**Kick-off memo: guide robot for public halls**

Department stores and exhibition halls want to greet and guide visitors without keeping staff at every entrance. We will build a remotely operated humanoid on a wheeled base. An operator elsewhere sees, hears, speaks and gestures through it. Plan for 10 a year.

**Use**
- Height 1,050 to 1,350 mm, so that children and seated visitors can meet its face.
- Base at most 750 mm wide and 850 mm long. The robot must pass an 800 mm doorway.
- Mass at most 115 kg.
- At least 2.5 km/h on smooth indoor floors, and over 5 mm sills.
- Stays upright when pushed with 150 N at 950 mm height, from any side.
- Carries 1 kg in each hand at arm's length.
- Lifts a fingertip to 1,100 mm, and bows by 40 degrees.
- Runs 2 hours at an average of 250 W from its own 24 V supply.

**What it must fit**
- Our operator console sends 27 axis commands: travel 2, trunk 3, head 2, each arm 7, each hand 3.
- The video link is a folding phone. Each half is 46 x 85 x 13 mm. It stays on the robot, open and within a visitor's sight.

**Safety and service**
- Visitors will touch it. Moving machinery within reach is to be covered.
- A stop button halts all motion. The arms must not fall, and the operator's link must stay alive.
- Hall staff, without tools, must reach the main switch, charging point and restart control, and must be able to push a stopped robot away.

**Who builds it**

Our own small robot workshop, used to machining and assembling single units. Ten a year will not carry hardened production tooling, and we have no room or skills for laminating glass fibre.

The designer's answer:

## What a crowded hall asks of the machine

Three cases size the robot: a visitor's push, a sill under the castors, and 1 kg held out at arm's length.

With 190 mm links, the grip lies 484 mm from the shoulder. The load gives 9.81 N x 0.484 m = 4.7 N m. The arm's own 4.5 kg (estimated) adds about 7.9 N m, so the shoulder must hold 12.6 N m. Bowed by 45 degrees with both arms out and loaded, the waist must hold about 39 N m: 25 from the arms, 8 from their shoulders standing 78 mm ahead of the axis, and the rest from chest and head.

## Choices that shape the layout

| Question | Chosen | Alternative, and why it loses |
|---|---|---|
| Drive wheels | Two, on sprung trailing arms, with four castors | Fixed wheels: front castors on a 5 mm sill lift the frame about 3 mm at the axle, and the tyres hang free |
| Energy | Two 12 V, 38 Ah lead batteries, 26 kg, low down | About 5 kg of lithium cells: bowed with loaded arms out, the tipping push falls to about 795 N x (0.19 - 0.049) / 0.95 = 118 N, or 138 N with the ballast |
| Shoulder drive | Motor beside the reducer, joined by a belt | In line: two 70 mm motors need 140 mm between chest sides that stand 100 mm apart |
| Waist pitch | Worm gear, 56 N m rated | The roll axis's strain wave drive gives 31 N m against 39 |
| Skirt | Five panels | One bell: its 272 mm top cannot pass the 326 mm chest |

The batteries stand before and behind a column of four 25 mm posts. The column carries the electronics racks and the waist. The batteries hold 24 x 38 = 912 Wh, against 250 W x 2 h = 500 Wh.

## Keeping the tyres on the floor

The 200 mm wheels turn at 80 rpm: 0.628 m x 80 = 50 m/min, or 3.0 km/h. On a level floor each wheel housing bears on an arch in the chassis rail. Over a sill the spring pushes the arm down by up to 15 mm, with an estimated 170 to 250 N on the tyre. Climbing 5 mm takes about 0.58 of the front castors' load. That is 350 N and at most the ballast's 98 N, so 260 N, or 13 N m a wheel. The drive wheels' own climb asks more: with all of 117 kg on them, 1,148 N / 2 x 0.031 m = 18 N m each, for a moment.

## Axis by axis

Needs are static at the worst pose, except waist yaw, which is for starting.

| Axis | Need, N m | Rated / peak, N m | Drive |
|---|---|---|---|
| Wheel | at most 18, briefly | 14 / 28 | 40:1 gearmotor, two 6004 bearings |
| Waist yaw | 9 | 28 / 36 | planetary, spur 18:90, crossed roller ring |
| Waist pitch | 39 | 56 / 70 | planetary 35:1, worm 45:1 |
| Waist roll | 18 | 31 / 60 | belt, strain wave 160:1 |
| Neck pan, tilt | 0.4 | 1.4, 1.6 / 3 | spur pair; direct gearhead |
| Shoulder pitch, roll | 12.6 | 17 / 32 | belt, strain wave 100:1 |
| Arm twist | 5.4 | 7 / 12 | planetary, spur 18:58 |
| Elbow | 5.4 | 6.5 / 14 | belt, strain wave 100:1 |
| Forearm twist | 1.0 | 1.4 / 3 | planetary, spur 20:62 |
| Wrist yaw | 1.5 | 2 / 3 | worm 30:1 |
| Wrist pitch | 1.0 | 1.6 / 3 | direct gearhead 246:1 |
| Each digit drive | 0.23 round the first links; 0.44 in a fingertip pinch | 0.3 / 0.8 | worm 28:1 |

The strain wave units bring their own crossed roller bearings, so one plate can carry a joint. Each hand has a thumb, an index finger and two outer fingers on one shaft, which makes three drives. A coupler curls each fingertip with its knuckle.

## Pieces for ten robots a year

| Family | Material | Process, and what it asks |
|---|---|---|
| Skirt panels | ABS, 3 mm | Vacuum forming; no undercuts, holes drilled afterwards |
| Chest shells, head, guards, waist covers | PA12 | Sintering; inside ribs, pads and posts come free of tooling |
| Arm and waist plates, swing arms | aluminium 6061-T6 | Milling in two set-ups, or more where an edge is drilled; inside corners suit a 6 mm cutter |
| Deck, rails, castor pads, ballast plates | mild steel S235 | Laser cutting, bending, welding |
| Rims, racks, hoop | aluminium 5052-H32 | Laser cutting; bent or rolled where needed |
| Twist and yaw gears, trunnions, axles | steel C45 | Turning; gears hobbed |
| Pinions and worms | alloy steel 42CrMo4 | Turning; pinions hobbed, worm threads cut on the lathe |
| Grip pads | rubber | Laser cutting from sheet |

Motors, reducers, bearings, belts, wheels, castors, latches and worm wheels are bought. The worm wheels are bored to order.

## Stopping without dropping an arm

The stop button opens both channels of a safety relay. This drops the motor supply and a separate brake supply. Sixteen spring brakes then close: on both wheels, the waist's pitch and roll, and six axes of each arm. Computer and phone stay alive. A spring-return switch frees the wheels for pushing.

## Getting cables past a turning waist

The trunk cables rise through a 40 mm bore in the yaw axis. Most of them loop behind the turntable and enter a box on the back of the waist. From there the arm cables arch behind the arms in the open. The arms' twist spindles are solid, so no cable can run through them. The price is loops that can snag. Each arm's loops must run in one smooth sleeve tied close to the arm; its reach is to be tested.

## Building it and getting back in

The chassis is welded first, and takes its castors, column and ballast. The wheel drives go onto their shaft on the bench and are lifted between the rails. Racks, batteries, waist, skirt, chest, shells, head and arms follow. Shims set the end play of the waist and wrist worms. Four 15 N magnets hold the rear hatch, and two knobs pull it off. Behind it lie the main switch, charge socket, reset button and brake release.

## Verdict against the memo

| Target | Verdict |
|---|---|
| Height | Met: 1,200 mm, within 1,050 to 1,350 |
| Base | Met: about 663 x 761 mm over latches and screw heads, against 750 x 850 |
| 800 mm doorway | To be tested: about 670 mm over hands drawn in, plus cable loops |
| Mass | To be weighed with covers, gaiters, sleeves and stronger digit drives in: an estimated 110 kg, ballast included, leaves them 5 kg |
| Speed | Met: 3.0 km/h against 2.5 |
| 5 mm sill | Torque suffices, even with all 98 N of ballast on the front castors: 0.58 x 448 N x 0.1 m / 2 = 13 N m a wheel, against 14 rated, and at most 18 for the drive wheels' own climb, against 28 peak. Tyre grip to be tested, with the ballast in |
| 150 N push | To be tested: the nearest tipping line, from a front castor to a drive wheel, lies about 0.19 m from the centre of mass. Upright and without ballast, that gives 981 N x 0.19 / 0.95 = 196 N. Bowed toward that line with loaded arms out, the centre of mass moves by 39 N m / 1,000 N = 39 mm, which leaves about 159 N, a thin margin on estimated masses. Seven steel plates under the deck, 10 kg in all and centred on the drive axle, raise it to (151 + 98 x 0.19) / 0.95 = 179 N |
| 1 kg a hand | Arm axes meet it. A grip round the first finger links should hold it, to be tested. Missed in a fingertip pinch: 0.3 N m / 54 mm = 5.6 N holds about 0.7 kg at a friction of 0.6. Digit drives and their worm wheels must be rated for at least 0.44 N m, perhaps in a thicker hand, and for more if the pads' friction, to be tested, is lower |
| Fingertip at 1,100 mm | Met: about 1,350 mm, with the elbow bent by its least 15 degrees |
| Bow | Met: 45 degrees against 40 |
| 27 commands | Met: 2 + 3 + 2 + 2 x 7 + 2 x 3 = 27 |
| 2 hours | Met with fresh batteries: at this draw lead yields about three quarters of 912 Wh, or 684, against 500. Aged to 80%, 547 Wh is a thin margin, so a replacement limit must be set by test |
| Phone | Met: a 46.6 x 13.6 mm cradle on the skirt's front takes the 46 x 13 mm half. The screen faces forward and 25 degrees down, so standing visitors see it at a slant |
| Covered machinery | Missed in part: wrist and finger worms are only partly shielded, and the open arm joints can still pinch. Closed worm covers and padded joint gaiters must be added, and travel and squeezing force tested |
| Stop | Arms held by brakes, provided that the shoulder motors' are ordered for at least 12.6 N m / (3 x 100) = 0.042 N m, and the waist roll motor's for 18 N m / (3 x 160) = 0.038 N m, ratings not yet in the model; wrist yaw relies on its worm, to be tested, and needs a brake if that slips. Gearhead friction alone is no sure hold for wrist pitch and forearm twist, so both have spring brakes: 0.01 N m x 246 = 2.5 N m and 0.01 N m x 66 x 62 / 20 = 2.0 N m, against 1.0 each. The forearm's adds 10 mm where a straight elbow leaves 5, so the elbow stops 15 degrees short of straight: 37 mm behind its axis, that wins back 37 mm x sin 15° = 10 mm |
| Staff access, pushing | Access met; the force to push it, with the release switch held, is to be tested |
| Own workshop | Met: no process listed above needs hardened tooling or glass fibre laminating |

Two more points concern the waist pitch. Its worm, with a lead angle of 4.8 degrees, is no sure hold by itself. The load asks for 39 N m / (45 x 35) = 0.025 N m at the motor, which has a spring brake of 0.04 N m. The motor could also peak at 90 N m, above the wheel's 70 N m flank rating, so peaks must stay short, and the amplifier caps them at 70 N m. This cap and the elbow's limit are set before the first powered move. Wrist yaw and digits also peak above their wheels' flank ratings, at 3 N m against 2 and 0.8 against 0.4; they need such caps too, not yet in the model.

Open points, none yet in the model that follows:

- Covers, gaiters and sleeves hold up its release.
- So do the stronger digit drives.
- The brake ratings of the shoulder and waist roll motors must be in their orders.
- The torque caps for wrist yaw and digits must be set before the first powered move.

design.py (build123d, millimetres) builds the pieces and their assembly, and ends with product, the parts list, where each made piece names the folder of its shop programs. Part 1 of 6:

FILE: design.py
from bisect import bisect
from collections import defaultdict, namedtuple
from contextlib import contextmanager
from functools import cache
from math import acos, atan2, copysign, cos, degrees, hypot, pi, radians, sin, sqrt, tan

from build123d import *


FAR = 600  # a cutter of this length passes through anything
PITCH = {1.6: 0.35, 2: 0.4, 2.5: 0.45, 3: 0.5, 4: 0.7, 5: 0.8, 6: 1, 8: 1.25, 12: 1.75}
CORE = {1.6: 1.25, 2: 1.6, 2.5: 2.05, 3: 2.5, 4: 3.3, 5: 4.2, 6: 5, 8: 6.8}
CLEAR = {1.6: 1.8, 2: 2.4, 2.5: 2.9, 3: 3.4, 4: 4.5, 5: 5.5, 6: 6.6, 8: 9}
COUNTERBORE = {2: (4.4, 2.2), 3: (6.5, 3.3), 4: (7.5, 4.4), 5: (9.5, 5.4), 6: (11, 6.4), 8: (14.5, 8.6)}
LEAD_IN, SLIP, RUN, TIGHT = 0.4, 0.02, 0.03, 0.02  # chamfer; play of a pilot; play of a pivot; interference of a press fit
CORNER = 3.5  # inside radius that a 6 mm cutter leaves

# ---------------------------------------------------------------- pose and travel of the axes
SHOULDER_ROLL_POSE, ELBOW_POSE, FINGER_POSE, THUMB_POSE = 25, 42, 15, 20
Rating = namedtuple("Rating", "low high rated peak speed brake")  # degrees, N m, degrees a second
AXES = {
    "wheel": Rating(None, None, 14, 28, 480, True),
    "waist yaw": Rating(-45, 45, 28, 36, 60, False),
    "waist pitch": Rating(-5, 45, 56, 70, 26, True),  # the amplifier caps the peak at the worm wheel's rating
    "waist roll": Rating(-15, 15, 31, 60, 60, True),
    "neck pan": Rating(-45, 45, 1.4, 3, 120, False),
    "neck tilt": Rating(-30, 30, 1.6, 3, 120, False),
    "shoulder pitch": Rating(-45, 135, 17, 32, 90, True),
    "shoulder roll": Rating(15, 100, 17, 32, 90, True),
    "arm twist": Rating(-90, 90, 7, 12, 110, True),
    "elbow": Rating(15, 120, 6.5, 14, 100, True),  # straighter, the forearm's motor would meet the arm twist's
    "forearm twist": Rating(-85, 85, 1.4, 3, 120, True),
    "wrist yaw": Rating(-10, 30, 2, 3, 90, False),
    "wrist pitch": Rating(-60, 60, 1.6, 3, 120, True),
    "finger": Rating(0, 90, 0.3, 0.8, 90, False),
    "thumb": Rating(-20, 90, 0.3, 0.8, 90, False),
}

# ---------------------------------------------------------------- bought drive parts
# stages: diameter and length of gearhead, motor, brake and encoder; reach: of the shaft from the face; hold: what carries its torque
# place: diameter and distance of a cross hole, or the two ends of a short flat or key, from the face
Motor = namedtuple("Motor", "name sold_as stages pilot shaft reach hold screw circle count grams place", defaults=[None])
ABSOLUTE = "battery-backed multi-turn absolute serial encoder"
SHOULDER_MOTOR = Motor("Shoulder motor", f"DC servo motor 24 V 60 W with spring brake and {ABSOLUTE}", ((35, 52), (30, 10), (24, 8)), 13, 5, 18, "flat", 3, 24, 2, 330)
ELBOW_MOTOR = Motor("Elbow motor", f"DC servo motor 24 V 24 W with spring brake 0.05 N m and {ABSOLUTE}", ((32, 41), (22, 10), (22, 8)), 13, 5, 21, "flat", 3, 22, 2, 225)
ROLL_MOTOR = Motor("Waist roll motor", "DC servo motor 24 V 90 W with spring brake and multi-turn absolute encoder", ((35, 72), (32, 16), (24, 12)), 13, 5, 21, "flat", 3, 24, 2, 480)
YAW_MOTOR = Motor("Waist yaw gearmotor", f"DC geared servo motor 24 V 60 W, planetary 100:1, keyed shaft, with {ABSOLUTE}", ((36, 44), (30, 60), (24, 12)), 20, 8, 26, "key", 4, 28, 3, 560)
PITCH_MOTOR = Motor("Waist pitch gearmotor", "DC geared servo motor 24 V 90 W, planetary 35:1, cross-drilled shaft, with spring brake 0.04 N m and encoder", ((36, 38), (35, 72), (24, 10), (24, 12)), 20, 8, 22, "pin", 4, 28, 3, 675, (3.2, 15))
TWIST_MOTOR = Motor("Arm twist gearmotor", f"DC geared servo motor 24 V 30 W, planetary 111:1, long keyed shaft on two ball bearings for 300 N at 10 mm, with spring brake 0.05 N m and {ABSOLUTE}",
                    ((32, 32), (26, 40), (24, 10), (22, 8)), 21, 8, 17.5, "key", 3, 26, 3, 345, (2.5, 11.5))
TURN_MOTOR = Motor("Small twist gearmotor", f"DC geared servo motor 24 V 10 W, planetary 66:1, keyed shaft on two ball bearings for 150 N at 10 mm, with {ABSOLUTE}",
                   ((26, 30), (21, 30), (18, 4)), 13, 6, 12, "key", 2, 20, 3, 160)
WRIST_MOTOR = Motor("Wrist yaw gearmotor", f"DC geared servo motor 24 V 10 W, planetary 19:1, long shaft, with {ABSOLUTE}", ((22, 22), (21, 30), (18, 4)), 10, 4, 34, "flat", 2, 17, 2, 105, (9.5, 14.5))
TILT_MOTOR = Motor("Tilt gearmotor", f"DC geared servo motor 24 V 10 W, planetary 246:1, cross-drilled shaft, with {ABSOLUTE}", ((22, 31), (21, 29), (18, 4)), 10, 6, 13, "pin", 2, 17, 3, 130, (2.5, 10))
FOREARM_MOTOR = TURN_MOTOR._replace(name="Forearm twist gearmotor", stages=((26, 30), (21, 30), (20, 10), (18, 4)), grams=185,
                                    sold_as=f"DC geared servo motor 24 V 10 W, planetary 66:1, keyed shaft on two ball bearings for 150 N at 10 mm, with spring brake 0.01 N m and {ABSOLUTE}")
WRIST_PITCH_MOTOR = TILT_MOTOR._replace(name="Wrist pitch gearmotor", stages=((22, 31), (21, 29), (20, 10), (18, 4)), grams=155,
                                        sold_as=f"DC geared servo motor 24 V 10 W, planetary 246:1, cross-drilled shaft, with spring brake 0.01 N m and {ABSOLUTE}")
FINGER_MOTOR = Motor("Finger gearmotor", f"DC geared servo motor 24 V 2 W, planetary 16:1, long shaft, with {ABSOLUTE}", ((12, 11), (11.6, 14), (11, 5)), 5, 3, 20, "flat", 1.6, 9, 2, 18, (4, 8))
MOTOR_PILOT_HEIGHT, MOTOR_THREAD = 1.5, 2  # thread depth in diameters
SHAFT_FLAT, SHAFT_KEY, CROSS_PIN, TILT_PIN = 0.5, 2, 3, (2.5, 20)

Reducer = namedtuple("Reducer", "name size ratio d length circle screw flange flange_circle flange_screw flange_count grams finish", defaults=["aluminium"])
ELBOW_REDUCER = Reducer("Elbow reducer", 14, 100, 52, 44, 42, 3, 30, 21, 4, 4, 350, "black paint")
SHOULDER_REDUCER = Reducer("Shoulder reducer", 17, 100, 64, 56, 52, 4, 34, 24, 4, 6, 640)
ROLL_REDUCER = Reducer("Waist roll reducer", 20, 160, 72, 58, 60, 5, 42, 30, 5, 6, 950)
REDUCER_PILOT, REDUCER_SHAFT, REDUCER_REACH, FLANGE_PROUD, FLANGE_DEPTH = 20, 6, 18, 3, 14
SPIGOT, SPIGOT_HEIGHT = 10, 2  # centres every output flange and twist gear

BELT_PITCH, BELT_WIDTH, BELT_BACK, BELT_LINE, SMALL_TEETH, LARGE_TEETH = 2, 6, 0.8, 0.25, 16, 48
PULLEY_HUB, PULLEY_FACE, PULLEY_LIFT, BELT_TAKE_UP = 5, 8, 0.5, 1  # each motor slides so far either way to tension its belt
BeltDrive = namedtuple("BeltDrive", "reducer motor belt plate")  # belt: its length; plate: the thickness that carries both
ELBOW_DRIVE = BeltDrive(ELBOW_REDUCER, ELBOW_MOTOR, 156, 8)
SHOULDER_ROLL_DRIVE = BeltDrive(SHOULDER_REDUCER, SHOULDER_MOTOR, 176, 5)
SHOULDER_PITCH_DRIVE = BeltDrive(SHOULDER_REDUCER, SHOULDER_MOTOR, 220, 6)
WAIST_ROLL_DRIVE = BeltDrive(ROLL_REDUCER, ROLL_MOTOR, 186, 8)
GUARD_WALL, GUARD_HEIGHT, GUARD_SCREW_X, GUARD_SCREW_BACK, WAIST_GUARD_R = 1.6, 16, 21, 13, 19.5

# bore, outside, width, outside of the inner ring, bore of the outer ring
Bearing = namedtuple("Bearing", "name bore d width inner outer")
B6004, B7001, B6802 = Bearing("6004", 20, 42, 12, 27, 27.2), Bearing("7001", 12, 28, 8, 17.1, 17.3), Bearing("6802", 15, 24, 5, 18, 18.2)
B6805, B6804, B688 = Bearing("6805", 25, 37, 7, 28.8, 29), Bearing("6804", 20, 32, 7, 23.8, 24), Bearing("688", 8, 16, 5, 10.6, 10.8)
B6707, B6705, F686 = Bearing("6707", 35, 44, 5, 38, 38.2), Bearing("6705", 25, 32, 4, 27.2, 27.4), Bearing("F686", 6, 13, 5, 8.2, 8.4)
BEARINGS = (B6004, B7001, B6805, B6804, B6705, F686)
F686_FLANGE, F686_SPACER, THRUST_WASHER = (15, 1.1), (8, 0.5), (5.8, 1)
THRUST_BEARING, WORM_BUSH, END_PLAY = (9, 4), (6, 3), 0.05  # outside and length of each, at the wrist's worm
WRIST_SHIM = (8, 0.5)  # on that worm's hub, chosen at assembly to leave the end play: outside, and its thickness as drawn
PIN, PIN_LENGTH, CHEEK_PIN, BLOCK_PIN, WRIST_PIN = 4, 16, (5, 20), (5, 16), (2.5, 10)  # dowels that carry the torque across the screwed plate joints
PIN_OVERSIZE = 0.008  # the middle of m6

# ---------------------------------------------------------------- gears
PRESSURE_ANGLE, BACKLASH = 20, 0.08  # backlash of each gear in modules
Twist = namedtuple("Twist", "name module teeth pinion hub bearing motor gap screw circle bridge")  # hub: of the pinion, diameter and length; gap: from the block to what the gear carries
ARM_TWIST = Twist("Arm twist", 1, 58, 18, (14, 2), B6805, TWIST_MOTOR, 15, 4, 40, True)
SMALL_TWIST = Twist("Small twist", 0.8, 62, 20, (12, 2.5), B6804, TURN_MOTOR, 11, 3, 36, False)
BLOCK_HALF, BLOCK_THICK, BLOCK_LIP, BLOCK_TAIL, TAIL_RIM = 26, 16, 2, 4, 1.5  # the tail carries the motor, and stands so far proud of it
BLOCK_SCREW_X, BLOCK_SCREW_Z, BLOCK_PIN_Z = 21.5, -4.5, -11.5  # in each side face, two screws and two dowels
TWIST_TEETH_Z, TWIST_THREAD, CAP_THICK, CAP_SCREW, RETAINER_THICK = (1, 8), {3: 7, 4: 9}, 3, 5, 1.5
TWIST_BRIDGE_Z, TWIST_BRIDGE_PINS = (8.5, 14.5), (27, 60)  # the roof that carries the outer bearing of the arm's pinion; circle and angle of its two dowels
GEAR_ROOM, GEAR_GUARD_WALL, GEAR_GUARD_Z = 0.8, 2.4, (-3, 8.6, 0.6)  # guard: underside, ceiling, and the gap between its top and what the gear carries
GEAR_GUARD_EAR, GEAR_GUARD_SCREWS, GEAR_GUARD_LAND = ((-13, 9), 2, -13), ((-8, -8), (4, -8)), 1  # land: the blunt end of the lip before the block
NECK_GUARD_EAR, NECK_GUARD_SCREW = (9, 3), (14, 31)
YAW_MODULE, YAW_TEETH, YAW_PINION, YAW_FACE, YAW_HUB, YAW_BOSS = 1.5, 90, 18, 10, (20, 14), (83, 1, 4)  # boss: diameter, height below and above the teeth
YAW_GUARD, YAW_GUARD_WALL, YAW_GUARD_EAR, YAW_GUARD_SCREWS = (72, 20.5, 29), 2, (10, 4), ((76, 0), (47, -62))  # radius at the gear and at the pinion, height
YAW_BRIDGE, YAW_BRIDGE_BOSS, YAW_BRIDGE_SCREWS, YAW_BRIDGE_PINS = (60, (-25, -5), 7), 15, (24, -11), (16, -20)  # carries the pinion's outer bearing: width, depth from the pinion, roof
Worm = namedtuple("Worm", "module teeth d face bore length")  # d: pitch diameter of the worm; face and bore: of the wheel
WAIST_WORM, WRIST_WORM, FINGER_WORM = Worm(2, 45, 24, 16, 18, 40), Worm(0.8, 30, 10, 7, 6, 12), Worm(0.5, 28, 7, 4, 4, 10)
THROAT = 0.25  # in modules: how far the tips of a worm wheel rise toward its faces
WRIST_WORM_HUB, FINGER_WORM_HUB = (7.8, 5.5, 2.5), (5.6, 4, 2)  # diameter, length, set screw
WRIST_WHEEL_HUB, FINGER_WHEEL_HUB, KNUCKLE_BOSS = 12, 7, 5.8  # diameters of the hubs that set each wheel in its worm's plane, and of the boss that sets a finger on its base

# ---------------------------------------------------------------- skirt
SEAM_Y, SEAM_GAP, SKIRT_BOTTOM, SKIRT_TOP, HATCH_Z = 20, 1.5, 56, 752, 625
SKIRT_WALL = 3
HEM_FRONT, HEM_REAR = ((420, 18), (248, 54), (370, 16)), ((258, 45), (378, 25), (590, 20))  # radius and angle, from the centre line; the front keeps its draft
HEM_FLAT, HEM_TAIL = 4, 22
# height, half width, and the depth before and behind the side seam in per cent of the hem's
SKIRT_ROWS = [(20, 318, 100, 100), (130, 318, 100, 100), (305, 309, 97, 92), (430, 294, 92, 81), (520, 272, 86, 69),
              (605, 239, 76, 56), (680, 195, 64, 42), (752, 136, 47, 28), (772, 116, 41, 23)]
REAR_SEAM_TOP_Y, REAR_SEAM_LEAN = 124, 21
RIM_THICK, RIM_PLAY, RIM_BOTTOM, RIM_FRONT_TOP, RIM_TOP, RIM_SCREW_Z = 3, 0.25, 38, 76, 94, 66
RIM_NOTCH, RIM_NOTCH_AT = (64, 17), 0.33
HEM_SCREWS = {True: (0, -0.66, 0.66), False: (-0.76, -0.52, -0.2, 0.2, 0.52, 0.76)}  # front, rear: shares of the run from the centre line
SIDE_LATCH_Z, REAR_LATCH_Z, RIM_LATCH_Z = (304, 520, 712), (340, 570), 80
LATCH_WIDTH, LATCH_SCREW, KEEPER_SCREW, LATCH_BASE = 14, 12, 10, 1
LATCH_HOLES, INSERT_HOLE = (((-3.5, 0), (4, 0)), ((0, -3.7), (0, 3.7))), 4  # lever, keeper
LEDGE_Z, LEDGE_WIDTH, GLUE_LINE = (590, 740), 44, 0.1
CATCH_Z, CATCH_BEHIND, MAGNET, STRIKE = (645, 725), 7, (12, 3), (10, 1)  # four magnets of 15 N hold the hatch
KNOB_AT, KNOB, KNOB_SAG = (45, 690), (14, 8, 12), 0.1  # two knobs pull it off: across and up; head, neck and height; how far the flat foot stands off the curved hatch
PHONE, PHONE_AT, PHONE_SCREEN, PHONE_BARREL = (46, 13, 85), (-85, -209, 692), (36, 42, 37), (10, 34)
PHONE_LEAN, PHONE_FOLD = 25, 140  # the lid leans forward, outside all that the chest sweeps as it bows, rolls and turns
CRADLE_WALL, CRADLE_HEIGHT, CRADLE_FOOT, CRADLE_SCREWS = 2.5, 34, (36, 90, 24), ((-95, 698), (-75, 698))

# ---------------------------------------------------------------- chassis
WHEEL_D, WHEEL_WIDTH, TRACK, AXLE_Y, AXLE_D = 200, 50, 460, 20, 20
RAIL_X, RAIL_THICK, FRAME_TOP, TUBE, TUBE_WALL, TUBE_Y = 176, 6, 145, 30, 2, (-210, -75, 115, 355)
RAIL_ENDS, RAIL_BELLY, RAIL_LEG, RAIL_ARCH = (-228, 374), 58, (24, 40), (46, 176)  # arch over the wheel's housing: half its opening, and its top
GEARBOX, GEARBOX_BOLTS, GEARBOX_BORE, GEARBOX_PILOT, GEARBOX_WHEEL = (70, 80, 80), 48, 15, (36, 2), (34, 10)
HOUSING_FLANGE, HOUSING_D, HOUSING_LENGTH, BEARING_PROUD = (84, 8), 52, 25, 2  # the inner bearing stands proud of its housing, and centres it in the arm
AXLE_STUB, AXLE_COLLAR, AXLE_THREAD, HUB_LENGTH, AXLE_WASHER = 44, (26, 5), (12, 23), 46, (36, 6)
CASTOR_X, CASTOR_D, CASTOR_HEIGHT, CASTOR_TRAIL, CASTOR_BOLTS, PAD = 85, 75, 107, 24, 54, (250, 70, 8)
# The four castors are rigid, and carry the robot when it brakes. Each drive wheel hangs on a trailing arm: on a level floor its housing
# bears on the rail's arch, and when a castor climbs a sill the spring pushes it down by up to 15 mm, with 170 to 250 N on the tyre.
SWING_X, SWING_THICK, SWING_BOSS, SWING_DROOP = 162, 12, 20, 5.5  # the gearbox's face; plate; bosses inboard of it; degrees
SWING_PIVOT, SWING_STOP, SWING_TAIL = (-155, -25), (-62, -10), ((46, 76), (-38, -18))  # back and up from the axle
PIVOT_D, PIVOT_BUSH, PIVOT_FLANGE, PIVOT_SPACER = 16, (20, 12), (26, 1.9), (20, 1.5)
SPRING_X, SPRING_D, SPRING_WIRE, SPRING_COILS, SPRING_FREE, SPRING_GUIDE = 160, 25, 2.5, 12, 108, (19, 8)
DECK_THICK, DECK_ENDS, DECK_NOTCH, ARM_WIDTH = 5, (-238, 372), (86, 46), 20
BALLAST, BALLAST_COUNT, BALLAST_SCREWS = (160, 148, 8), 7, (132, 100)  # steel plates under the deck, 10 kg in all
BATTERY, BATTERY_Y, TRAY_THICK, TRAY_LIP, STRAP_WIDTH, STRAP_SCREW_X, STRAP_END = (197, 165, 170), (-152, 270), 2, 20, 30, 118, 10
BATTERY_ROOM, STRAP_THICK, STRAP_GAP = 2, 3, 4
TOP_PAD, SIDE_PAD = (160, 28, 6), (120, 12, 3)  # foam, squeezed by a third; it takes up the battery's tolerance
SENSOR, SENSOR_Z, SENSOR_SCREWS = (14, 20, 34), 58, 22
POST, POST_AT, POST_TOP, HOOP_THICK, HOOP_RING, HOOP_SPOKES = 25, 40, 644, 3, (130, 148), (-50, -130, 130)
HOOP_ARMS, HOOP_TAB_Z = (-90, 0, 180, 30, 150), 633  # azimuths of the arms that steady the skirt
SERVICE_PANEL, TAB_SAG = ((-72, 72), (126, 205)), 0.3  # on the hoop, behind the hatch, across and back; how far a flat tab stands off the curved skirt
RACK, RACK_THICK, RACK_Z, RACK_SCREW_Z = (336, 270), 3, 455, (-126, 104)
BOARD_TOP, BOARD_SUPPLY, BOARD_BUS, BOARD_HARNESS, BOARD_ENCODERS = 22, (-24, -70), (22, -70), (0, 68), (31, 71)  # height and places of the boards' plugs
BOARD, BOARD_THICK, BOARD_AT, STANDOFF = (100, 160), 1.6, ((-110, 45), (0, 45), (110, 45)), 12
BOARD_HOLES = [*((x, y) for x in (-45, 45) for y in (-75, 75)), (44, -28)]  # the fifth backs the cell's holder
Unit = namedtuple("Unit", "name sold_as size grams rack places neck", defaults=[0])  # a boxed unit with two ears; places on its rack; a neck that passes through it
UNITS = (
    Unit("Servo amplifier", "DC servo amplifier 24 V, 10 A continuous, 20 A peak, with enable input, and a short-circuit-proof brake output with its own supply and release input", (62, 68, 28), 380, "rear", ((-132, -84), (-66, -84), (66, -84), (132, -84))),
    Unit("Computer", "embedded computer 5 V 25 W with video coder and audio amplifier", (180, 110, 56), 1900, "front", ((0, 12),)),
    Unit("Converter 12 V", "DC-DC converter 24 V to 12 V 5 A, with input fuse", (50, 90, 30), 360, "front", ((-130, 40),)),
    Unit("Converter 5 V", "DC-DC converter 24 V to 5 V 10 A, with input fuse", (50, 90, 30), 360, "front", ((130, 40),)),
    Unit("Contactor", "single-pole DC contactor 80 A with mirror contact and 24 V coil", (48, 56, 44), 420, "deck", ((145, 0),)),
    Unit("Main switch", "two-pole main switch with 40 A circuit breaker, for a panel", (40, 48, 44), 160, "hoop", ((22, 168),), 22),
    Unit("Distribution block", "distribution block 24 V with seven fused ways of 15 A, a minus bar, and bars for the logic and the brake rail", (48, 36, 24), 90, "rear", ((0, -104),)),
    Unit("Charge socket", "charge socket 24 V 10 A with fuse and drive-inhibit contact, for a panel", (36, 40, 30), 70, "hoop", ((-24, 168),), 24),
    Unit("Control fuses", "fuse block 24 V with minus bar and six blade fuses: 10 A for each converter, 5 A for the brake rail, 2 A each for the stop relay, the boards' logic and the brake release", (40, 36, 24), 60, "deck", ((140, 90),)),
    Unit("Brake release switch", "spring-return switch 24 V 5 A with a make contact and a drive-inhibit contact, for a panel", (20, 26, 28), 30, "hoop", ((58, 164),), 16),
    Unit("Stop relay", "two-channel safety relay 24 V with monitored reset, feedback loop, four make contacts of 6 A and a signal contact", (23, 76, 90), 180, "deck", ((131, -100),)),
    Unit("Reset button", "push button 24 V with one make contact, for a panel", (20, 26, 28), 25, "hoop", ((-58, 164),), 16),
)
UNIT_EAR, CLINCH_NUTS = 6, {4: (5.4, 7.9, 2)}  # hole, body and height
EARTH_AT, EARTH_LUG, EARTH_BARREL = (-140, 166), (12, 1.5), (7, 9, 21)  # ties the deck to minus: its place, its ring, and its barrel's diameter and ends
RACK_WAYS = {"front": ((68, -62, 18),), "rear": ((0, -54, 34),)}  # cable ways: place and diameter

# ---------------------------------------------------------------- waist
TOP_PLATE_Z, TOP_PLATE_THICK, TOP_PLATE_R, TOP_PLATE_NOSE, YAW_MOTOR_WALL = POST_TOP + HOOP_THICK, 12, 81, 37, 5
YAW_RING, YAW_RING_CIRCLES, YAW_RING_SCREWS, CABLE_BORE, YAW_SPIGOT = (55, 120, 15), (65, 105), 8, 40, 50  # crossed roller ring RU85
YAW_GEAR_Z = TOP_PLATE_Z + TOP_PLATE_THICK + YAW_RING[2] + YAW_BOSS[1]
TURNTABLE, TURNTABLE_Z, TURNTABLE_SCREWS, TURNTABLE_PINS = (120, 78, 12), YAW_GEAR_Z + YAW_FACE + YAW_BOSS[2], (-18, 0, 18), (-29, 29)
WAIST_Z, CHEEK_X, CHEEK_THICK = 815, 60, 10
GIMBAL_X, GIMBAL_THICK, GIMBAL_Y, GIMBAL_Z, GIMBAL_SCREW_Z = 49, 7, (-64, 45), (-35, 27), (-25, 17)
GIMBAL_BACK_SCREWS, GIMBAL_PINS = (-19, 11), (-29, 21)
FRONT_PLATE, SPEAKER, SPEAKER_RING, SPEAKER_SCREWS, SPEAKER_Z = (112, 88, 5), (56, 22), (76, 56, 4), 67, 2
TRUNNION_FLANGE, TRUNNION_CIRCLE, TRUNNION_PILOT, WHEEL_X, WAIST_KEY = (46, 6), 35, 23.5, 88, (6, 32)
WHEEL_NOSE, WHEEL_HUB = (29, 68), (40, 71, 104)  # the worm wheel's steel hub: diameter, from and to
WORM_BLOCK, WORM_BLOCK_Z, WORM_BLOCK_SCREWS, WORM_END, SHELF_Z, SHELF_THICK, SHELF_SCREWS = (34, 17), 27, (12.5, 4.4), 56, -65, 8, 23
WORM_COLLAR, WORM_CAP, WORM_CAP_SCREWS, WORM_SHIM = 16, (3, 18), 25, (20, 0.5)  # cap: thickness and bore; shim: bore, and its thickness as drawn
COVER_X, COVER_Y, COVER_Z, COVER_WALL, COVER_SCREWS = 114, (-53, 79), (-53, 51), 2, ((-43, -43), (27, -46))
COVER_SLOPE_X = 103  # from here outward a cover's top falls away under the shoulder's reducer
COVER_LID, COVER_LID_X, COVER_LID_Z, COVER_LID_SCREWS = (26, 56, 1.5), 97, -14, (105, (-18, 0, 18))  # on the front of each cover: size, middle, and its row of screws
COVER_WINDOW, COVER_VENT, COVER_VENTS = (87, 99, 44), (14, 3), (-36, (-30, -6, 18))  # behind the lid, for grease; the slots near the front edge
SHIELD_X, SHIELD_SCREWS = (75, 77), ((-24, -24), (22, -22))  # closes the worm gear's cover on the inside
GIMBAL_WAY = (28, -38, 10)  # for the speaker's cable
BOX, BOX_WING, BOX_Z, BOX_WALL, BOX_SCREWS = (110, 74, 92), (160, 29), 1, 2.5, (42, 3)  # it widens behind the side covers, for its row of sockets
BOX_TAIL_Z = -26  # its underside rises to the rear, and so stays a finger's 25 mm above the skirt's edge when the trunk leans back
PLUG, PLUG_AT, PLUG_SCREWS = (18, 54, 30), (112.5, 9), 61.1  # 50-pole D-sub to IEC 60807-3, shell size DD
PLUG_SHELL, PLUG_OPENING = (13.5, 55.3, 6), (14.3, 56.1)  # its rear shell, and the cut-out for mounting it from the front
STRIP, STRIP_Z, SOCKET, SOCKET_PITCH, STOP_Z = (132, 22, 28), -14, 15, 22, 24  # six M12 sockets with their plugs
TONGUE_THICK, TONGUE_SCREWS = 16, (-22, 0, 22)

# ---------------------------------------------------------------- chest
SHOULDER_X, SHOULDER_Z = 160, 925
CHEST_X, FLOOR_Z, FLOOR_THICK, FLOOR_Y, FLOOR_SCREWS, FLOOR_PINS, TOP_Z, TOP_Y, TOP_SCREWS = 50, 868, 8, (-42, 34), (-25, 19), (-35, 29), 985, (-42, 64), (-28, 42)
PITCH_MOTOR_RISE = 35  # degrees above straight ahead
# across; front, back, bottom, top; height of the fullest line in front and behind
CHEST_ROWS = [(0, -135, 100, 846, 1028, 925, 985), (50, -128, 98, 858, 1033, 930, 988), (85, -112, 95, 890, 1046, 950, 995),
              (112, -96, 90, 935, 1055, 985, 1005), (135, -80, 82, 970, 1054, 1005, 1012), (152, -60, 64, 992, 1044, 1015, 1017),
              (160, -38, 42, 1004, 1033, 1018, 1018), (163, -16, 20, 1012, 1024, 1018, 1018)]
CHEST_FULLNESS, CHEST_SEAM_Y, CHEST_SEAM_GAP = 2.4, 12, 0.4
CHEST_WALL, CHEST_RIB = 3, (3, 6)
ARMHOLE = [(104, 800), (98, 890), (88, 930), (85, 958), (94, 988), (116, 1004), (140, 1009), (170, 1008)]
ARMHOLE_ROUND = (-56, 978, 38, 52)  # the armhole swells round the pitch motor, and flares for the raised arm: back, up, inner and outer radius
NECK_HOLE, WAIST_OPENING = (64, 66, -4), [(-70, 800), (-84, 880), (-84, 960), (66, 960), (66, 905), (108, 800)]
SHELF_WIDTH, SHELF_HEIGHT, SHELF_EDGE, SHELL_SCREWS = 56, 4, (-29, 51), (19, (-36, 57))
HORN_X, HORN_PAD_Z, HORN_SCREW_Y = 140, 1040, 10
HORN_STRAP, HORN_SLOPE, HORN_TIP, HORN_FOOT = (44, 5), 45, 6, (960, 16)  # carries each horn from the frame: width and thickness; its end past the screws; its foot's lower edge, and its screws from the middle

# ---------------------------------------------------------------- head
TILT_Y, TILT_Z, NECK_FOOT, NECK_STEM, HEAD_WALL, HEAD_WIDEST_Y = 8, 1075, (36, 48, 6), 14, 2.4, 0
# height, half width, front, back
FACE_ROWS = ((1044, 14, -38, 12), (1049, 26, -49, 20), (1062, 38, -57, 30), (1085, 49, -63, 42), (1115, 53, -65, 48),
             (1145, 51, -60, 46), (1168, 40, -46, 36), (1181, 24, -28, 22), (1186, 9, -11, 9))
HOOD_ROWS = ((1040, 42, -40, 48), (1065, 55, -52, 62), (1100, 62, -66, 69), (1135, 63, -74, 67), (1165, 55, -74, 55),
             (1185, 41, -64, 37), (1196, 23, -44, 20), (1200, 8, -22, 6))
FACE_FULLNESS, HOOD_FULLNESS, FACE_BACK_Y, CHIN_CUT = 2.05, 2.2, -7, [(-34, 1030), (-34, 1056), (-20, 1070), (0, 1070), (0, 1030)]
BROW, BROW_Z, BROW_EDGE, BROW_BLEND = (55, 72), (1122, 1140), 4, (47, 59, 1106)  # the band runs round to the temples, and slopes back into the cheeks
HOOD_EDGE = [(-74, 1188), (-48, 1177), (-27, 1158), (-16, 1130), (-13, 1100), (-8, 1074), (10, 1060), (40, 1054), (80, 1056)]
EAR, EAR_TIP, EAR_SCREW, LENS_Z, MIC_Z = 26, 70, (3, -28.5), 1130, 1100  # the ear's screw lies in the neck's cheeks
HEAD_PLATE, FACE_SCREWS = 2, ((-21, 1104), (21, 1104), (0, 1156))
CAMERA, CAMERA_SCREWS, CAMERA_SPACER = (30, 30, 22), 22, (5, 12)  # the spacers bring the lens level with the brow
LENS, LENS_CONE, LENS_PLAY = (14, 48), (4, 6), 0.8  # barrel and reach from the camera's back; tip and length of its cone

# ---------------------------------------------------------------- arm: lengths run down the hanging arm
UPPER_ARM, FOREARM, WRIST_OFFSET, ELBOW_FORWARD = 190, 190, 32, 10
YOKE_THICK, YOKE_HALF, YOKE_FRONT, YOKE_CHEEK, YOKE_SCREWS, YOKE_PINS = 10, 21, -42, 8, (-8, 0, 8), (-16, 16)  # plate thicknesses and screws of the arm
SHOULDER_HALF, SHOULDER_R, SHOULDER_END, SHOULDER_FOOT, SHOULDER_SCREWS, SHOULDER_PINS = 36, 35, 90, (56, 8), 19, 10
ARM_HALF, ARM_PLATE, ELBOW_MOTOR_Y, ELBOW_HUB_R, ELBOW_CLEAR = 22, 5, -6, 22, (27, 37)
LINK_PLATE = ELBOW_DRIVE.plate  # above and below the elbow, where one plate alone carries the forearm
ELBOW_CAP = (33, 4.2, 5)  # diameter, height, and length of its plug
FOREARM_TWIST_AT, WRIST_HALF, WRIST_TOP, WRIST_WALL, WRIST_WALL_AT = 82, 18, (48, 6), 5, 16
WRIST_TOP_SCREWS, WRIST_WALL_Y, WRIST_WALL_SCREWS, WRIST_END_R, WRIST_COVER, WRIST_COVER_SCREWS = 19, (-30, 8), (-21, 3), 12, (44, 36, 1.5), 11
WRIST_WALL_PINS, WRIST_WEB, WRIST_LUG = (-13, -4), 4.5, 5  # the wall reaches round the worm, and its lug so far past the worm's axis
TUBE_R, TUBE_HALF, TUBE_WALL_FRONT, EAR_HALF, EAR_SLOT = 14, 26, 6, 7, 13  # wrist gimbal
HAND_HALF, HAND_CHEEK, HAND_BACK, HAND_PALM, HAND_RING_R, HAND_END, KNUCKLE_Z = 27, 6, 18, -12, 19, -62, -72
BACK_SCREW_Z, BACK_PLATE = (-36, -55), (66, 48, 1.5)
THUMB_AT, THUMB_OPEN, HAND_PLUG = (-20, -46), 50, (10, 24, 9)
THUMB_TURN, WEDGE_EDGE, WEDGE_X, WEDGE_Z, WEDGE_SCREWS = 35, -14.5, (-12, 10), (-43, -18), ((-2, -23), (3, -35))  # the wedge turns the thumb to meet the index finger
FINGER_PITCH, PROXIMAL, DISTAL, FINGER_R, FINGER_HALF, FINGER_INNER = 18, 28, 26, 6.5, 8.3, 6
FINGER_WHEEL_Y, TONGUE_Y, COUPLER_Y, COUPLER_THICK = -2.8, (-0.5, 3.5), 4.6, 1.5
FINGER_WALL_Z, FINGER_SPINE, FINGER_BOLTS = (10, 13), (-7, 3.5, 33), ((-1.5, 16), (-1.5, 29))
ANCHOR, CRANK, BRIDGE, GRIP_PAD = (-5.5, 0), (4.5, 3.2), (2.2, 12, 19), (14, 14, 2)
KNUCKLE_PIN, MIDDLE_PIN, LINK_PIN = 4, 3, 2.5
STAY_X, STAY_THICK, STAY_SCREWS = (7.5, 14.8), 2, (16.3, (-3.6, 1.3))  # the worm's outer bearing: its tip, and the front of the wall that carries it
Tie = namedtuple("Tie", "motor at leads")  # round a motor's first stage, so far behind its face
TIES = {"shoulder roll": Tie(SHOULDER_MOTOR, 20, 1), "arm twist": Tie(TWIST_MOTOR, 20, 2), "forearm twist": Tie(TURN_MOTOR, 16, 2), "wrist yaw": Tie(WRIST_MOTOR, 18, 1)}
TIE_BAND, LEAD, LEAD_BEND = (3.6, 1), 4.5, 14.5  # the motors' cables: diameter and radius of bend


# ---------------------------------------------------------------- small tools of the drawing board
def sind(angle):
    return sin(radians(angle))


def cosd(angle):
    return cos(radians(angle))


def ring_of(circle, count, start=0.0):
    return [(circle / 2 * cosd(start + 360 * k / count), circle / 2 * sind(start + 360 * k / count)) for k in range(count)]


def corners(width, height):
    return [(x * width / 2, y * height / 2) for x in (-1, 1) for y in (-1, 1)]


def both_sides(point):
    return [(side * point[0], point[1]) for side in (1, -1)]


def facing(origin, out, x=None):
    """A work plane on a face, looking out of the metal."""
    return Plane(origin, x_dir=x, z_dir=out) if x else Plane(origin, z_dir=out)


UP, DOWN = (Align.CENTER, Align.CENTER, Align.MIN), (Align.CENTER, Align.CENTER, Align.MAX)
X, Y, Z = Vector(1, 0, 0), Vector(0, 1, 0), Vector(0, 0, 1)


def spots(points, out):
    return Locations(*[facing(Vector(point), out).location for point in points])


def drill(points, d, depth=None, out=Z):
    """Holes at the points, against the direction out; right through if no depth is given."""
    with spots(points, out):
        Cylinder(d / 2, depth or 2 * FAR, align=DOWN if depth else Align.CENTER, mode=Mode.SUBTRACT)


def tap(points, d, depth, out=Z):
    """Blind threads, with the tap drill's run beyond them."""
    drill(points, d, depth, out)
    drill(points, CORE[d], depth + 2 * PITCH[d], out)


def counterbore(points, d, out=Z):
    drill(points, CLEAR[d], out=out)
    drill(points, *COUNTERBORE[d], out)


def slot(points, d, angle):
    """Slots right through along z, for the take-up of a belt."""
    with BuildSketch() as sketch:
        with Locations(*points):
            SlotCenterToCenter(2 * BELT_TAKE_UP, d, rotation=angle)
    extrude(sketch.sketch, amount=FAR, both=True, mode=Mode.SUBTRACT)


def pin_seat(points, grip, out, d=PIN, length=PIN_LENGTH):
    """Blind reamed holes for dowels that come through a plate."""
    drill(points, d - TIGHT, length - grip + 1, out)
    with spots([Vector(point) - out * (length - grip + 1) for point in points], -out):
        Cone((d - TIGHT) / 2, 0, 0.3 * d, align=UP, mode=Mode.SUBTRACT)


def seat(point, d, depth=None, out=Z):
    """A bore with its lead-in chamfer."""
    drill([point], d, depth, out)
    with spots([point], out):
        Cone(d / 2, d / 2 + LEAD_IN, LEAD_IN, align=DOWN, mode=Mode.SUBTRACT)


def block(x, y, z, mode=Mode.ADD):
    """A box between the limits x, y and z."""
    with Locations((sum(x) / 2, sum(y) / 2, sum(z) / 2)):
        Box(abs(x[1] - x[0]), abs(y[1] - y[0]), abs(z[1] - z[0]), mode=mode)


def rod(d, low, high, at=(0, 0), mode=Mode.ADD):
    with Locations((*at, min(low, high))):
        Cylinder(d / 2, abs(high - low), align=UP, mode=mode)


def outline(points, radius=0.0, discs=(), blend_r=CORNER, plane=Plane.XY):
    """A polygon with rounded corners, joined to discs (x, y, r); inside corners take the cutter's radius."""
    with BuildSketch(plane) as sketch:
        area = sum(a[0] * b[1] - a[1] * b[0] for a, b in zip(points, [*points[1:], points[0]]))
        Polygon(*(points if area > 0 else points[::-1]), align=None)
        for x, y, r in discs:
            with Locations((x, y)):
                Circle(r)
        face, inner, outer = sketch.face(), [], []
        for vertex in face.outer_wire().vertices():
            near = sum(face.is_inside(Vector(vertex) + Vector(cosd(a), sind(a)) * 0.05) for a in range(3, 360, 6))
            (inner if near > 31 else outer if near < 29 else []).append(Vector(vertex))
        for group, r in ((inner, blend_r), (outer, radius)):
            if group and r:
                fillet([v for v in sketch.vertices() if any((Vector(v) - p).length < 1e-4 for p in group)], r)
    return sketch.sketch


def link_shape(a, ra, b, rb, plane=Plane.XY):
    """Two circles and the tangents between them."""
    a, b = Vector(a), Vector(b)
    heading, spread = degrees(atan2((b - a).Y, (b - a).X)), degrees(acos((ra - rb) / (b - a).length))
    on = lambda centre, r, angle: centre + Vector(cosd(heading + angle), sind(heading + angle)) * r
    with BuildSketch(plane) as sketch:
        with BuildLine():
            ThreePointArc(on(a, ra, spread), on(a, ra, 180), on(a, ra, -spread))
            Line(on(a, ra, -spread), on(b, rb, -spread))
            ThreePointArc(on(b, rb, -spread), on(b, rb, 0), on(b, rb, spread))
            Line(on(b, rb, spread), on(a, ra, spread))
        make_face()
    return sketch.sketch


def turned(steps, bore=0.0, ends=LEAD_IN):
    """The half section of a stepped round piece, from (diameter, from, to) along z, with its two ends chamfered."""
    points = [(d / 2, z) for d, low, high in steps for z in (low, high)]
    (r0, z0), (r1, z1) = points[0], points[-1]
    if ends:
        points = [(r0 - ends, z0), (r0, z0 + ends), *points[1:-1], (r1, z1 - ends), (r1 - ends, z1)]
    with BuildSketch(Plane.XZ) as sketch:
        Polygon((bore / 2, z0), *points, (bore / 2, z1), align=None)
    return sketch.sketch


def strip(points, thick, radius, plane):
    """The edge view of bent sheet along its middle line."""
    with BuildSketch(plane) as sketch:
        with BuildLine():
            FilletPolyline(*points, radius=radius + thick / 2)
        trace(line_width=thick)
    return sketch.sketch


def teeth(module, count):
    """Involute teeth, the first on +x."""
    pitch_r = module * count / 2
    base_r, tip_r, root_r = pitch_r * cosd(PRESSURE_ANGLE), pitch_r + module, pitch_r - 1.25 * module
    involute = lambda r: tan(acos(base_r / r)) - acos(base_r / r)
    half = lambda r: (pi / 2 - BACKLASH) / count + involute(pitch_r) - involute(max(r, base_r))
    start_r = max(base_r, root_r)
    edges = []
    for k in range(count):
        at = lambda r, side, k=k: (r * cos(2 * pi * k / count + side * half(r)), r * sin(2 * pi * k / count + side * half(r)))
        for side in (-1, 1):
            edges.append(Edge.make_three_point_arc(at(start_r, side), at(pitch_r, side), at(tip_r, side)))
            if start_r > root_r:
                edges.append(Edge.make_line(at(root_r, side), at(start_r, side)))
        edges += [Edge.make_line(at(tip_r, -1), at(tip_r, 1)), Edge.make_line(at(root_r, 1), at(root_r, -1, k + 1))]
    face = Face(Wire(edges))
    return face if face.normal_at().Z > 0 else -face


def worm_centres(worm):
    return (worm.d + worm.module * worm.teeth) / 2


def worm_groove(worm):
    """Width of the thread's groove at its root."""
    return worm.module * (pi / 2 + BACKLASH - 2.5 * tan(radians(PRESSURE_ANGLE)))


def cut_worm(worm, neck):
    """Bevels both ends down to the neck's diameter, and cuts the right-hand thread; a groove faces +x at z = 0."""
    lead, root, out = pi * worm.module, worm.d / 2 - 1.25 * worm.module, worm.d / 2 + 1.2 * worm.module
    for way in (1, -1):
        end = way * worm.length / 2
        revolve(outline([(neck / 2, end), (out, end), (out, end - way * (out - neck / 2))], plane=Plane.XZ), Axis.Z, mode=Mode.SUBTRACT)
    low, wide = worm_groove(worm) / 2, worm_groove(worm) / 2 + (out - root) * tan(radians(PRESSURE_ANGLE))
    groove = Face(Wire.make_polygon([(root, 0, -low), (out, 0, -wide), (out, 0, wide), (root, 0, low)]))
    turn = Solid.sweep(groove, Wire([Edge.make_helix(lead, lead, worm.d / 2)]), is_frenet=True)
    turns = int(worm.length / 2 / lead + 0.5) + 1
    for k in range(-turns, turns):
        add(turn.moved(Location((0, 0, k * lead))), mode=Mode.SUBTRACT)


def wheel_flank(worm, r, z, side):
    """The angle from the middle of a wheel's gap to its flank, at a radius and a height: the furthest that the worm's thread reaches as it rolls through."""
    m, angles = worm.module, []
    for turn in (radians(k / 4) for k in range(-160, 161)):
        height = worm_centres(worm) - r * cos(turn)
        rise = hypot(height, z) - worm.d / 2
        if rise < 1.26 * m:
            half = m * (pi / 4 + BACKLASH / 2) - rise * tan(radians(PRESSURE_ANGLE))
            angles.append(turn - (r * sin(turn) - m / 2 * atan2(z, height) - side * half) / (m * worm.teeth / 2))
    return max(angles) if side > 0 else min(angles)


def wheel_teeth(worm):
    """A throated worm wheel's rim, centred on z = 0 with a tooth on +x. Its flanks are the envelope of the worm, so that the two touch along lines."""
    m, sections = worm.module, []
    for z in (worm.face * k / 4 for k in range(-2, 3)):
        root = worm_centres(worm) - sqrt((worm.d / 2 + 1.25 * m) ** 2 - z ** 2)
        tip = m * (worm.teeth / 2 + 1 + THROAT * (2 * z / worm.face) ** 2)
        flanks = [[(r, wheel_flank(worm, r, z, side)) for r in (tip, (root + tip) / 2, root)[::-side]] for side in (-1, 1)]
        gaps = [[Vector(r * cos(a + pi * (2 * k + 1) / worm.teeth), r * sin(a + pi * (2 * k + 1) / worm.teeth), z) for r, a in flanks[0] + flanks[1]] for k in range(worm.teeth)]
        sections.append(Wire([edge for gap, after in zip(gaps, gaps[1:] + gaps[:1])
                              for edge in (Edge.make_spline(gap[:3]), Edge.make_line(gap[2], gap[3]), Edge.make_spline(gap[3:]), Edge.make_line(gap[5], after[0]))]))
    return Solid.make_loft(sections)


def pulley_r(count):
    return count * BELT_PITCH / (2 * pi) - BELT_LINE


def centres(drive):
    """Distance from reducer to motor that the belt's length gives."""
    rest, step = drive.belt - BELT_PITCH * (SMALL_TEETH + LARGE_TEETH) / 2, 2 * (pulley_r(LARGE_TEETH) - pulley_r(SMALL_TEETH))
    return round((rest + sqrt(rest ** 2 - 2 * step ** 2)) / 4, 1)


def twist_centres(twist):
    return twist.module * (twist.teeth + twist.pinion) / 2


def motor_screws(motor):
    return ring_of(motor.circle, motor.count, 180 / motor.count)


def reducer_screws(reducer):
    return ring_of(reducer.circle, 4, 45)


def flange_screws(reducer):
    return ring_of(reducer.flange_circle, reducer.flange_count, 180 / reducer.flange_count)


def yaw_screws(outer):
    return ring_of(YAW_RING_CIRCLES[outer], YAW_RING_SCREWS, 180 / YAW_RING_SCREWS)


def trunnion_screws():
    return ring_of(TRUNNION_CIRCLE, 6, 30)


def guard_screws(drive):
    return [(GUARD_SCREW_X, 0), (centres(drive) - GUARD_SCREW_BACK, 0)]


def moved(points, to, angle=0.0):
    return [(to[0] + x * cosd(angle) - y * sind(angle), to[1] + x * sind(angle) + y * cosd(angle)) for x, y in points]


def at_z(points, z):
    return [(x, y, z) for x, y in points]


def motor_holes(motor, at, angle=0.0):
    drill([at], motor.pilot + SLIP)
    drill(moved(motor_screws(motor), at, angle), CLEAR[motor.screw])


def drive_holes(drive, at, angle, guard=False):
    """Pilot and screw holes for a reducer at a point, and slots for its motor in the direction of the angle."""
    drill([at], REDUCER_PILOT + SLIP)
    drill(moved(reducer_screws(drive.reducer), at, angle), CLEAR[drive.reducer.screw])
    motor = moved([(centres(drive), 0)], at, angle)
    slot(motor, drive.motor.pilot + 0.1, angle)
    slot(moved(motor_screws(drive.motor), motor[0], angle), CLEAR[drive.motor.screw], angle)
    if guard:
        drill(moved(guard_screws(drive), at, angle), 3)


# ---------------------------------------------------------------- sculpted surfaces
def blend(rows, at):
    """The row at a station, on curves that pass through the given rows and never overshoot them."""
    steps = [b[0] - a[0] for a, b in zip(rows, rows[1:])]
    rates = [[(v - u) / h for u, v in zip(a, b)] for a, b, h in zip(rows, rows[1:], steps)]
    slopes = [rates[0], *([2 * p * q / (p + q) if p * q > 0 else 0 for p, q in zip(a, b)] for a, b in zip(rates, rates[1:])), rates[-1]]
    k = min(max(bisect([row[0] for row in rows], at) - 1, 0), len(steps) - 1)
    h, t = steps[k], (at - rows[k][0]) / steps[k]
    return [(1 + 2 * t) * (1 - t) ** 2 * a + t * (1 - t) ** 2 * h * p + t * t * (3 - 2 * t) * b + t * t * (t - 1) * h * q
            for a, b, p, q in zip(rows[k], rows[k + 1], slopes[k], slopes[k + 1])]


def oval(u0, u1, v0, v1, v_at_u0, v_at_u1, fullness, count=28):
    """Points round an oval in the box u0..u1, v0..v1, starting at v0; fullness 2 is an ellipse."""
    points = []
    for k in range(count):
        c, s = sin(2 * pi * k / count), -cos(2 * pi * k / count)
        reach = (abs(c) ** fullness + abs(s) ** fullness) ** (-1 / fullness)
        middle = v_at_u0 + (v_at_u1 - v_at_u0) * (1 + c * reach) / 2
        points.append(((u0 + u1) / 2 + (u1 - u0) / 2 * c * reach, middle + abs(s * reach) * ((v1 if s > 0 else v0) - middle)))
    return points


def skin(rings, wall=0.0):
    """A solid lofted through flat, parallel rings of points; with a wall, the room inside it."""
    wires = []
    flat = (rings[0][1] - rings[0][0]).cross(rings[0][len(rings[0]) // 2] - rings[0][0]).normalized()
    for i, ring in enumerate(rings):
        before, after, count = rings[max(i - 1, 0)], rings[min(i + 1, len(rings) - 1)], len(ring)
        centre, points = sum(ring, Vector()) / count, []
        for k, point in enumerate(ring):
            out = (ring[(k + 1) % count] - ring[k - 1]).cross(flat).normalized()
            out *= copysign(1, out.dot(point - centre))
            run = after[k] - before[k]
            points.append(point - out * wall * hypot(1, run.dot(out) / run.dot(flat)))
        wires.append(Wire([Edge.make_spline(points, periodic=True, parameters=list(range(count + 1)))]))
    return Solid.make_loft(wires)


def stations(start, end, count, closed=False):
    """Evenly spaced stations; on a closed body they crowd toward its round ends."""
    shares = [(1 - cos(pi * (k + 1) / (count + 1)) / cos(pi / (count + 1))) / 2 if closed else k / (count - 1) for k in range(count)]
    return [start + (end - start) * share for share in shares]


def hem_path(front, out=0.0):
    """Half of the hem from the centre line to the side seam, as straights and arcs: (start, heading, radius, angle or length)."""
    arcs, way = (HEM_FRONT, 1) if front else (HEM_REAR, -1)
    legs, x, y, heading = [], 0.0, 0.0, 0.0
    for radius, angle in arcs:
        legs.append([x, y, heading, 0, HEM_FLAT])
        x, y = x + HEM_FLAT * cosd(heading), y + HEM_FLAT * sind(heading)
        legs.append([x, y, heading, radius, angle])
        x, y, heading = x + radius * (sind(heading + angle) - sind(heading)), y + radius * (cosd(heading) - cosd(heading + angle)), heading + angle
    legs.append([x, y, heading, 0, HEM_TAIL])
    spare, depth = SKIRT_ROWS[0][1] - x - HEM_TAIL * cosd(heading), y + HEM_TAIL * sind(heading)
    legs[0][4] += spare
    return [(Vector(x + (spare if k else 0) + out * sind(h), SEAM_Y + way * (y - depth - out * cosd(h))), h, r and r + out, size)
            for k, (x, y, h, r, size) in enumerate(legs)]


def hem_length(leg):
    return leg[2] * radians(leg[3]) if leg[2] else leg[3]


def hem_point(front, share, out=0.0):
    """The point and the outward normal at a share of the hem's run from the centre line; negative shares lie on the robot's right."""
    way, legs = 1 if front else -1, hem_path(front)
    run = abs(share) * sum(map(hem_length, legs))
    for start, heading, radius, size in legs:
        length = hem_length((start, heading, radius, size))
        if run <= length + 1e-6:
            break
        run -= length
    turn = heading + degrees(run / radius) if radius else heading
    step = (radius * (sind(turn) - sind(heading)), radius * (cosd(heading) - cosd(turn))) if radius else (run * cosd(turn), run * sind(turn))
    side = copysign(1, share)
    normal = Vector(side * sind(turn), -way * cosd(turn))
    return Vector(side * (start.X + step[0]), start.Y + way * step[1]) + normal * out, normal


@cache
def skirt_body(wall=0.0):
    """The bell: the hem's outline, drawn in row by row."""
    shares = [k / 9 for k in range(-9, 9)]
    hem = [hem_point(False, share)[0] for share in shares[9:]] + [hem_point(True, -share)[0] for share in shares] + [hem_point(False, share)[0] for share in shares[:9]]
    rings = []
    for z in stations(SKIRT_ROWS[0][0], SKIRT_ROWS[-1][0], 26):
        _, half, front, rear = blend(SKIRT_ROWS, z)
        rings.append([Vector(p.X * half / SKIRT_ROWS[0][1], SEAM_Y + (p.Y - SEAM_Y) * (front if p.Y < SEAM_Y else rear) / 100, z) for p in hem])
    return skin(rings, wall)


@cache
def chest_body(wall=0.0):
    rows = [(-row[0], *row[1:]) for row in CHEST_ROWS[:0:-1]] + CHEST_ROWS
    tip = rows[-1][0] - (2 * wall if wall else 0)
    rings = [[Vector(x, y, z) for y, z in oval(*blend(rows, x)[1:], CHEST_FULLNESS)] for x in stations(-tip, tip, 31, closed=True)]
    return skin(rings, wall)

@cache
def head_body(rows, fullness, wall=0.0):
    low, high = rows[0][0] + 1.5 * wall, rows[-1][0] - 1.5 * wall
    rings = []
    for z in stations(low, high, 19, closed=True):
        _, half, front, back = blend(rows, z)
        rings.append([Vector(x, y, z) for x, y in oval(-half, half, back, front, HEAD_WIDEST_Y, HEAD_WIDEST_Y, fullness, 20)])
    return skin(rings, wall)


def on_surface(body, start, way):
    """Where a ray from inside leaves a body, and the outward normal there."""
    way = Vector(way).normalized()
    point, normal = max(body.find_intersection_points(Axis(start, way)), key=lambda hit: (hit[0] - Vector(start)).dot(way))
    return point, normal * copysign(1, normal.dot(way))


# ---------------------------------------------------------------- skirt, rim and their fittings
def rear_seam_y(z):
    return REAR_SEAM_TOP_Y + (SKIRT_TOP - z) * tan(radians(REAR_SEAM_LEAN))


def panel_outline(panel):
    """A skirt panel's limits, seen from the side."""
    gap, low, high = SEAM_GAP / 2, SKIRT_BOTTOM, SKIRT_TOP
    if panel == "front":
        return [(-FAR, low), (SEAM_Y - gap, low), (SEAM_Y - gap, high), (-FAR, high)]
    if panel in ("left", "right"):
        return [(SEAM_Y + gap, low), (rear_seam_y(low) - gap, low), (rear_seam_y(high) - gap, high), (SEAM_Y + gap, high)]
    low, high = (low, HATCH_Z - gap) if panel == "door" else (HATCH_Z + gap, high)
    return [(rear_seam_y(low) + gap, low), (FAR, low), (FAR, high), (rear_seam_y(high) + gap, high)]


def panel_at(point):
    if point.Y < SEAM_Y:
        return "front"
    if point.Y < rear_seam_y(point.Z):
        return "left" if point.X > 0 else "right"
    return "door" if point.Z < HATCH_Z else "hatch"


@cache
def latches():
    """For each latch on the skirt, the planes under its lever and under its keeper, with x toward the seam."""
    pairs = []
    for side in (1, -1):
        for z, y, seam in [(z, SEAM_Y, Y) for z in SIDE_LATCH_Z] + [(z, rear_seam_y(z), Y * cosd(REAR_SEAM_LEAN) + Z * sind(REAR_SEAM_LEAN)) for z in REAR_LATCH_Z]:
            point, normal = on_surface(skirt_body(), (0, y, z), X * side)
            across = (seam - normal * seam.dot(normal)).normalized()
            feet = [on_surface(skirt_body(), point + across * reach - normal * 20, normal) for reach in (-LATCH_SCREW, KEEPER_SCREW)]
            pairs.append([facing(p, n, (across - n * across.dot(n)) * way) for (p, n), way in zip(feet, (1, -1))])
    return pairs


def rim_latches():
    """The same for the two latches that join the rims; they lie on the rims' straight ends."""
    pairs = []
    for side in (1, -1):
        pair = []
        for front, reach in ((True, LATCH_SCREW), (False, KEEPER_SCREW)):
            point, normal = hem_point(front, side * (1 - reach / sum(map(hem_length, hem_path(front)))), RIM_PLAY + RIM_THICK)
            pair.append(facing(point + Z * RIM_LATCH_Z, normal, Z.cross(normal) * side * (1 if front else -1)))
        pairs.append(pair)
    return pairs


def latch_screws(pairs):
    """Point on the surface and normal of each screw under the levers and the keepers."""
    return [(plane.from_local_coords(at), plane.z_dir) for pair in pairs for plane, holes in zip(pair, LATCH_HOLES) for at in holes]


def hem_screws(out=0.0):
    return [(point + Z * RIM_SCREW_Z, normal) for front, shares in HEM_SCREWS.items() for point, normal in (hem_point(front, share, out) for share in shares)]


@cache
def hoop_tabs():
    """Where the hoop's arms bear on the inside of the skirt: point and normal."""
    return [on_surface(skirt_body(SKIRT_WALL), (0, SEAM_Y, HOOP_TAB_Z), (cosd(azimuth), sind(azimuth), 0)) for azimuth in HOOP_ARMS]


@cache
def hatch_catches(side):
    """The faces of the magnets in one ledge: point and normal."""
    inside = [on_surface(skirt_body(SKIRT_WALL), (0, rear_seam_y(z) + CATCH_BEHIND, z), X * side) for z in CATCH_Z]
    return [(point - normal * (GLUE_LINE + STRIKE[1]), normal) for point, normal in inside]


@cache
def hatch_knobs():
    return [on_surface(skirt_body(), (side * KNOB_AT[0], 0, KNOB_AT[1]), Y) for side in (1, -1)]


@cache
def cradle_screws():
    return [on_surface(skirt_body(SKIRT_WALL), (x, 0, z), -Y) for x, z in CRADLE_SCREWS]


def panel_holes(panel):
    """Point on the outside, normal and diameter of each hole in a panel."""
    holes = [(point, normal, CLEAR[4]) for point, normal in hem_screws()]
    holes += [(point, normal, INSERT_HOLE) for point, normal in latch_screws(latches())]
    holes += [(point - normal * (RIM_THICK + RIM_PLAY), normal, INSERT_HOLE) for point, normal in latch_screws(rim_latches())]  # room for the tips of the rim's screws
    holes += [(point + normal * SKIRT_WALL, normal, CLEAR[3]) for point, normal in cradle_screws()]
    holes += [(point, normal, CLEAR[3]) for point, normal in hatch_knobs()]
    return [hole for hole in holes if panel_at(hole[0]) == panel]


@cache
def skirt_panel(panel):
    side = {"left": 1, "right": -1}.get(panel, 0)
    with BuildPart() as part:
        add(skirt_body())
        add(skirt_body(SKIRT_WALL), mode=Mode.SUBTRACT)
        extrude(outline(panel_outline(panel), plane=Plane.YZ), amount=FAR, both=not side, dir=X * (side or 1), mode=Mode.INTERSECT)
        for point, normal, d in panel_holes(panel):
            drill([point + normal * 2], d, SKIRT_WALL + 4, normal)
    return part.part


def make_skirt_front():
    return skirt_panel("front")


def make_skirt_left():
    return skirt_panel("left")


def make_skirt_right():
    return skirt_panel("right")


def make_skirt_door():
    return skirt_panel("door")


def make_skirt_hatch():
    return skirt_panel("hatch")


def ledge(side):
    """Glued behind a side panel's rear edge; the hatch and the top of the door rest on it, and it carries the hatch's magnets. Its edges stand square to the skirt."""
    seam = [on_surface(skirt_body(SKIRT_WALL), (0, rear_seam_y(z), z), X * side) for z in stations(*LEDGE_Z, 3)]
    tangent = facing(*seam[1])
    with BuildPart() as part:
        add(skirt_body(SKIRT_WALL + GLUE_LINE))
        add(skirt_body(2 * SKIRT_WALL), mode=Mode.SUBTRACT)
        with BuildSketch(tangent):
            with BuildLine():
                ThreePointArc(*[(at.X, at.Y) for at in (tangent.to_local_coords(point) for point, _ in seam)])
            trace(line_width=LEDGE_WIDTH)
        extrude(amount=LEDGE_WIDTH, both=True, mode=Mode.INTERSECT)
        for point, normal in hatch_catches(side):
            with spots([point], normal):
                Cylinder(MAGNET[0] / 2 + 2, MAGNET[1] + 2, align=DOWN)
            drill([point + normal * 3], MAGNET[0] + 0.2, MAGNET[1] + 3, normal)
    return part.part


def make_left_ledge():
    return ledge(1)


def make_right_ledge():
    return ledge(-1)


def rim_holes(front):
    holes = [(point, normal, CLEAR[4]) for point, normal in hem_screws(RIM_PLAY + RIM_THICK) if (point.Y < SEAM_Y) == front]
    return holes + [(point, normal, 3) for point, normal in latch_screws(rim_latches()) if (point.Y < SEAM_Y) == front]


def rim_top(y):
    """The rim rises from the front to the side seam, and runs level behind it."""
    nose = hem_point(True, 0)[0].Y
    return min(RIM_FRONT_TOP + (RIM_TOP - RIM_FRONT_TOP) * (y - nose) / (SEAM_Y - nose), RIM_TOP)


def rim(front):
    legs = hem_path(front)
    total, run, marks = sum(map(hem_length, legs)), 0.0, []
    for leg in legs:
        marks.append((run, run + hem_length(leg), leg[2]))
        run += hem_length(leg)
    marks[-1] = (marks[-1][0], total - SEAM_GAP / 2, 0)
    with BuildPart() as part:
        with BuildSketch(Plane.XY.offset(RIM_BOTTOM)):
            with BuildLine():
                for out in (RIM_PLAY, RIM_PLAY + RIM_THICK):
                    for start, end, radius in marks:
                        points = [hem_point(front, s / total, out)[0] for s in (start, (start + end) / 2, end)]
                        ThreePointArc(*points) if radius else Line(points[0], points[2])
                for s in (0, marks[-1][1]):
                    Line(*[hem_point(front, s / total, out)[0] for out in (RIM_PLAY, RIM_PLAY + RIM_THICK)])
            make_face()
            mirror(about=Plane.YZ)
        extrude(amount=RIM_TOP - RIM_BOTTOM, dir=Z)
        if front:
            extrude(outline([(-FAR, rim_top(-FAR)), (SEAM_Y, RIM_TOP), (SEAM_Y, FAR), (-FAR, FAR)], plane=Plane.YZ), amount=FAR, both=True, mode=Mode.SUBTRACT)
            for point, normal in (hem_point(True, side * RIM_NOTCH_AT) for side in (1, -1)):
                with Locations(facing(point + Z * RIM_BOTTOM, normal, Z.cross(normal))):
                    Box(RIM_NOTCH[0], 2 * RIM_NOTCH[1], 20, mode=Mode.SUBTRACT)  # the range sensors look out here
        for point, normal, d in rim_holes(front):
            drill([point + normal], d, RIM_THICK + 2, normal)
    return part.part


def make_front_rim():
    return rim(True)


def make_rear_rim():
    return rim(False)
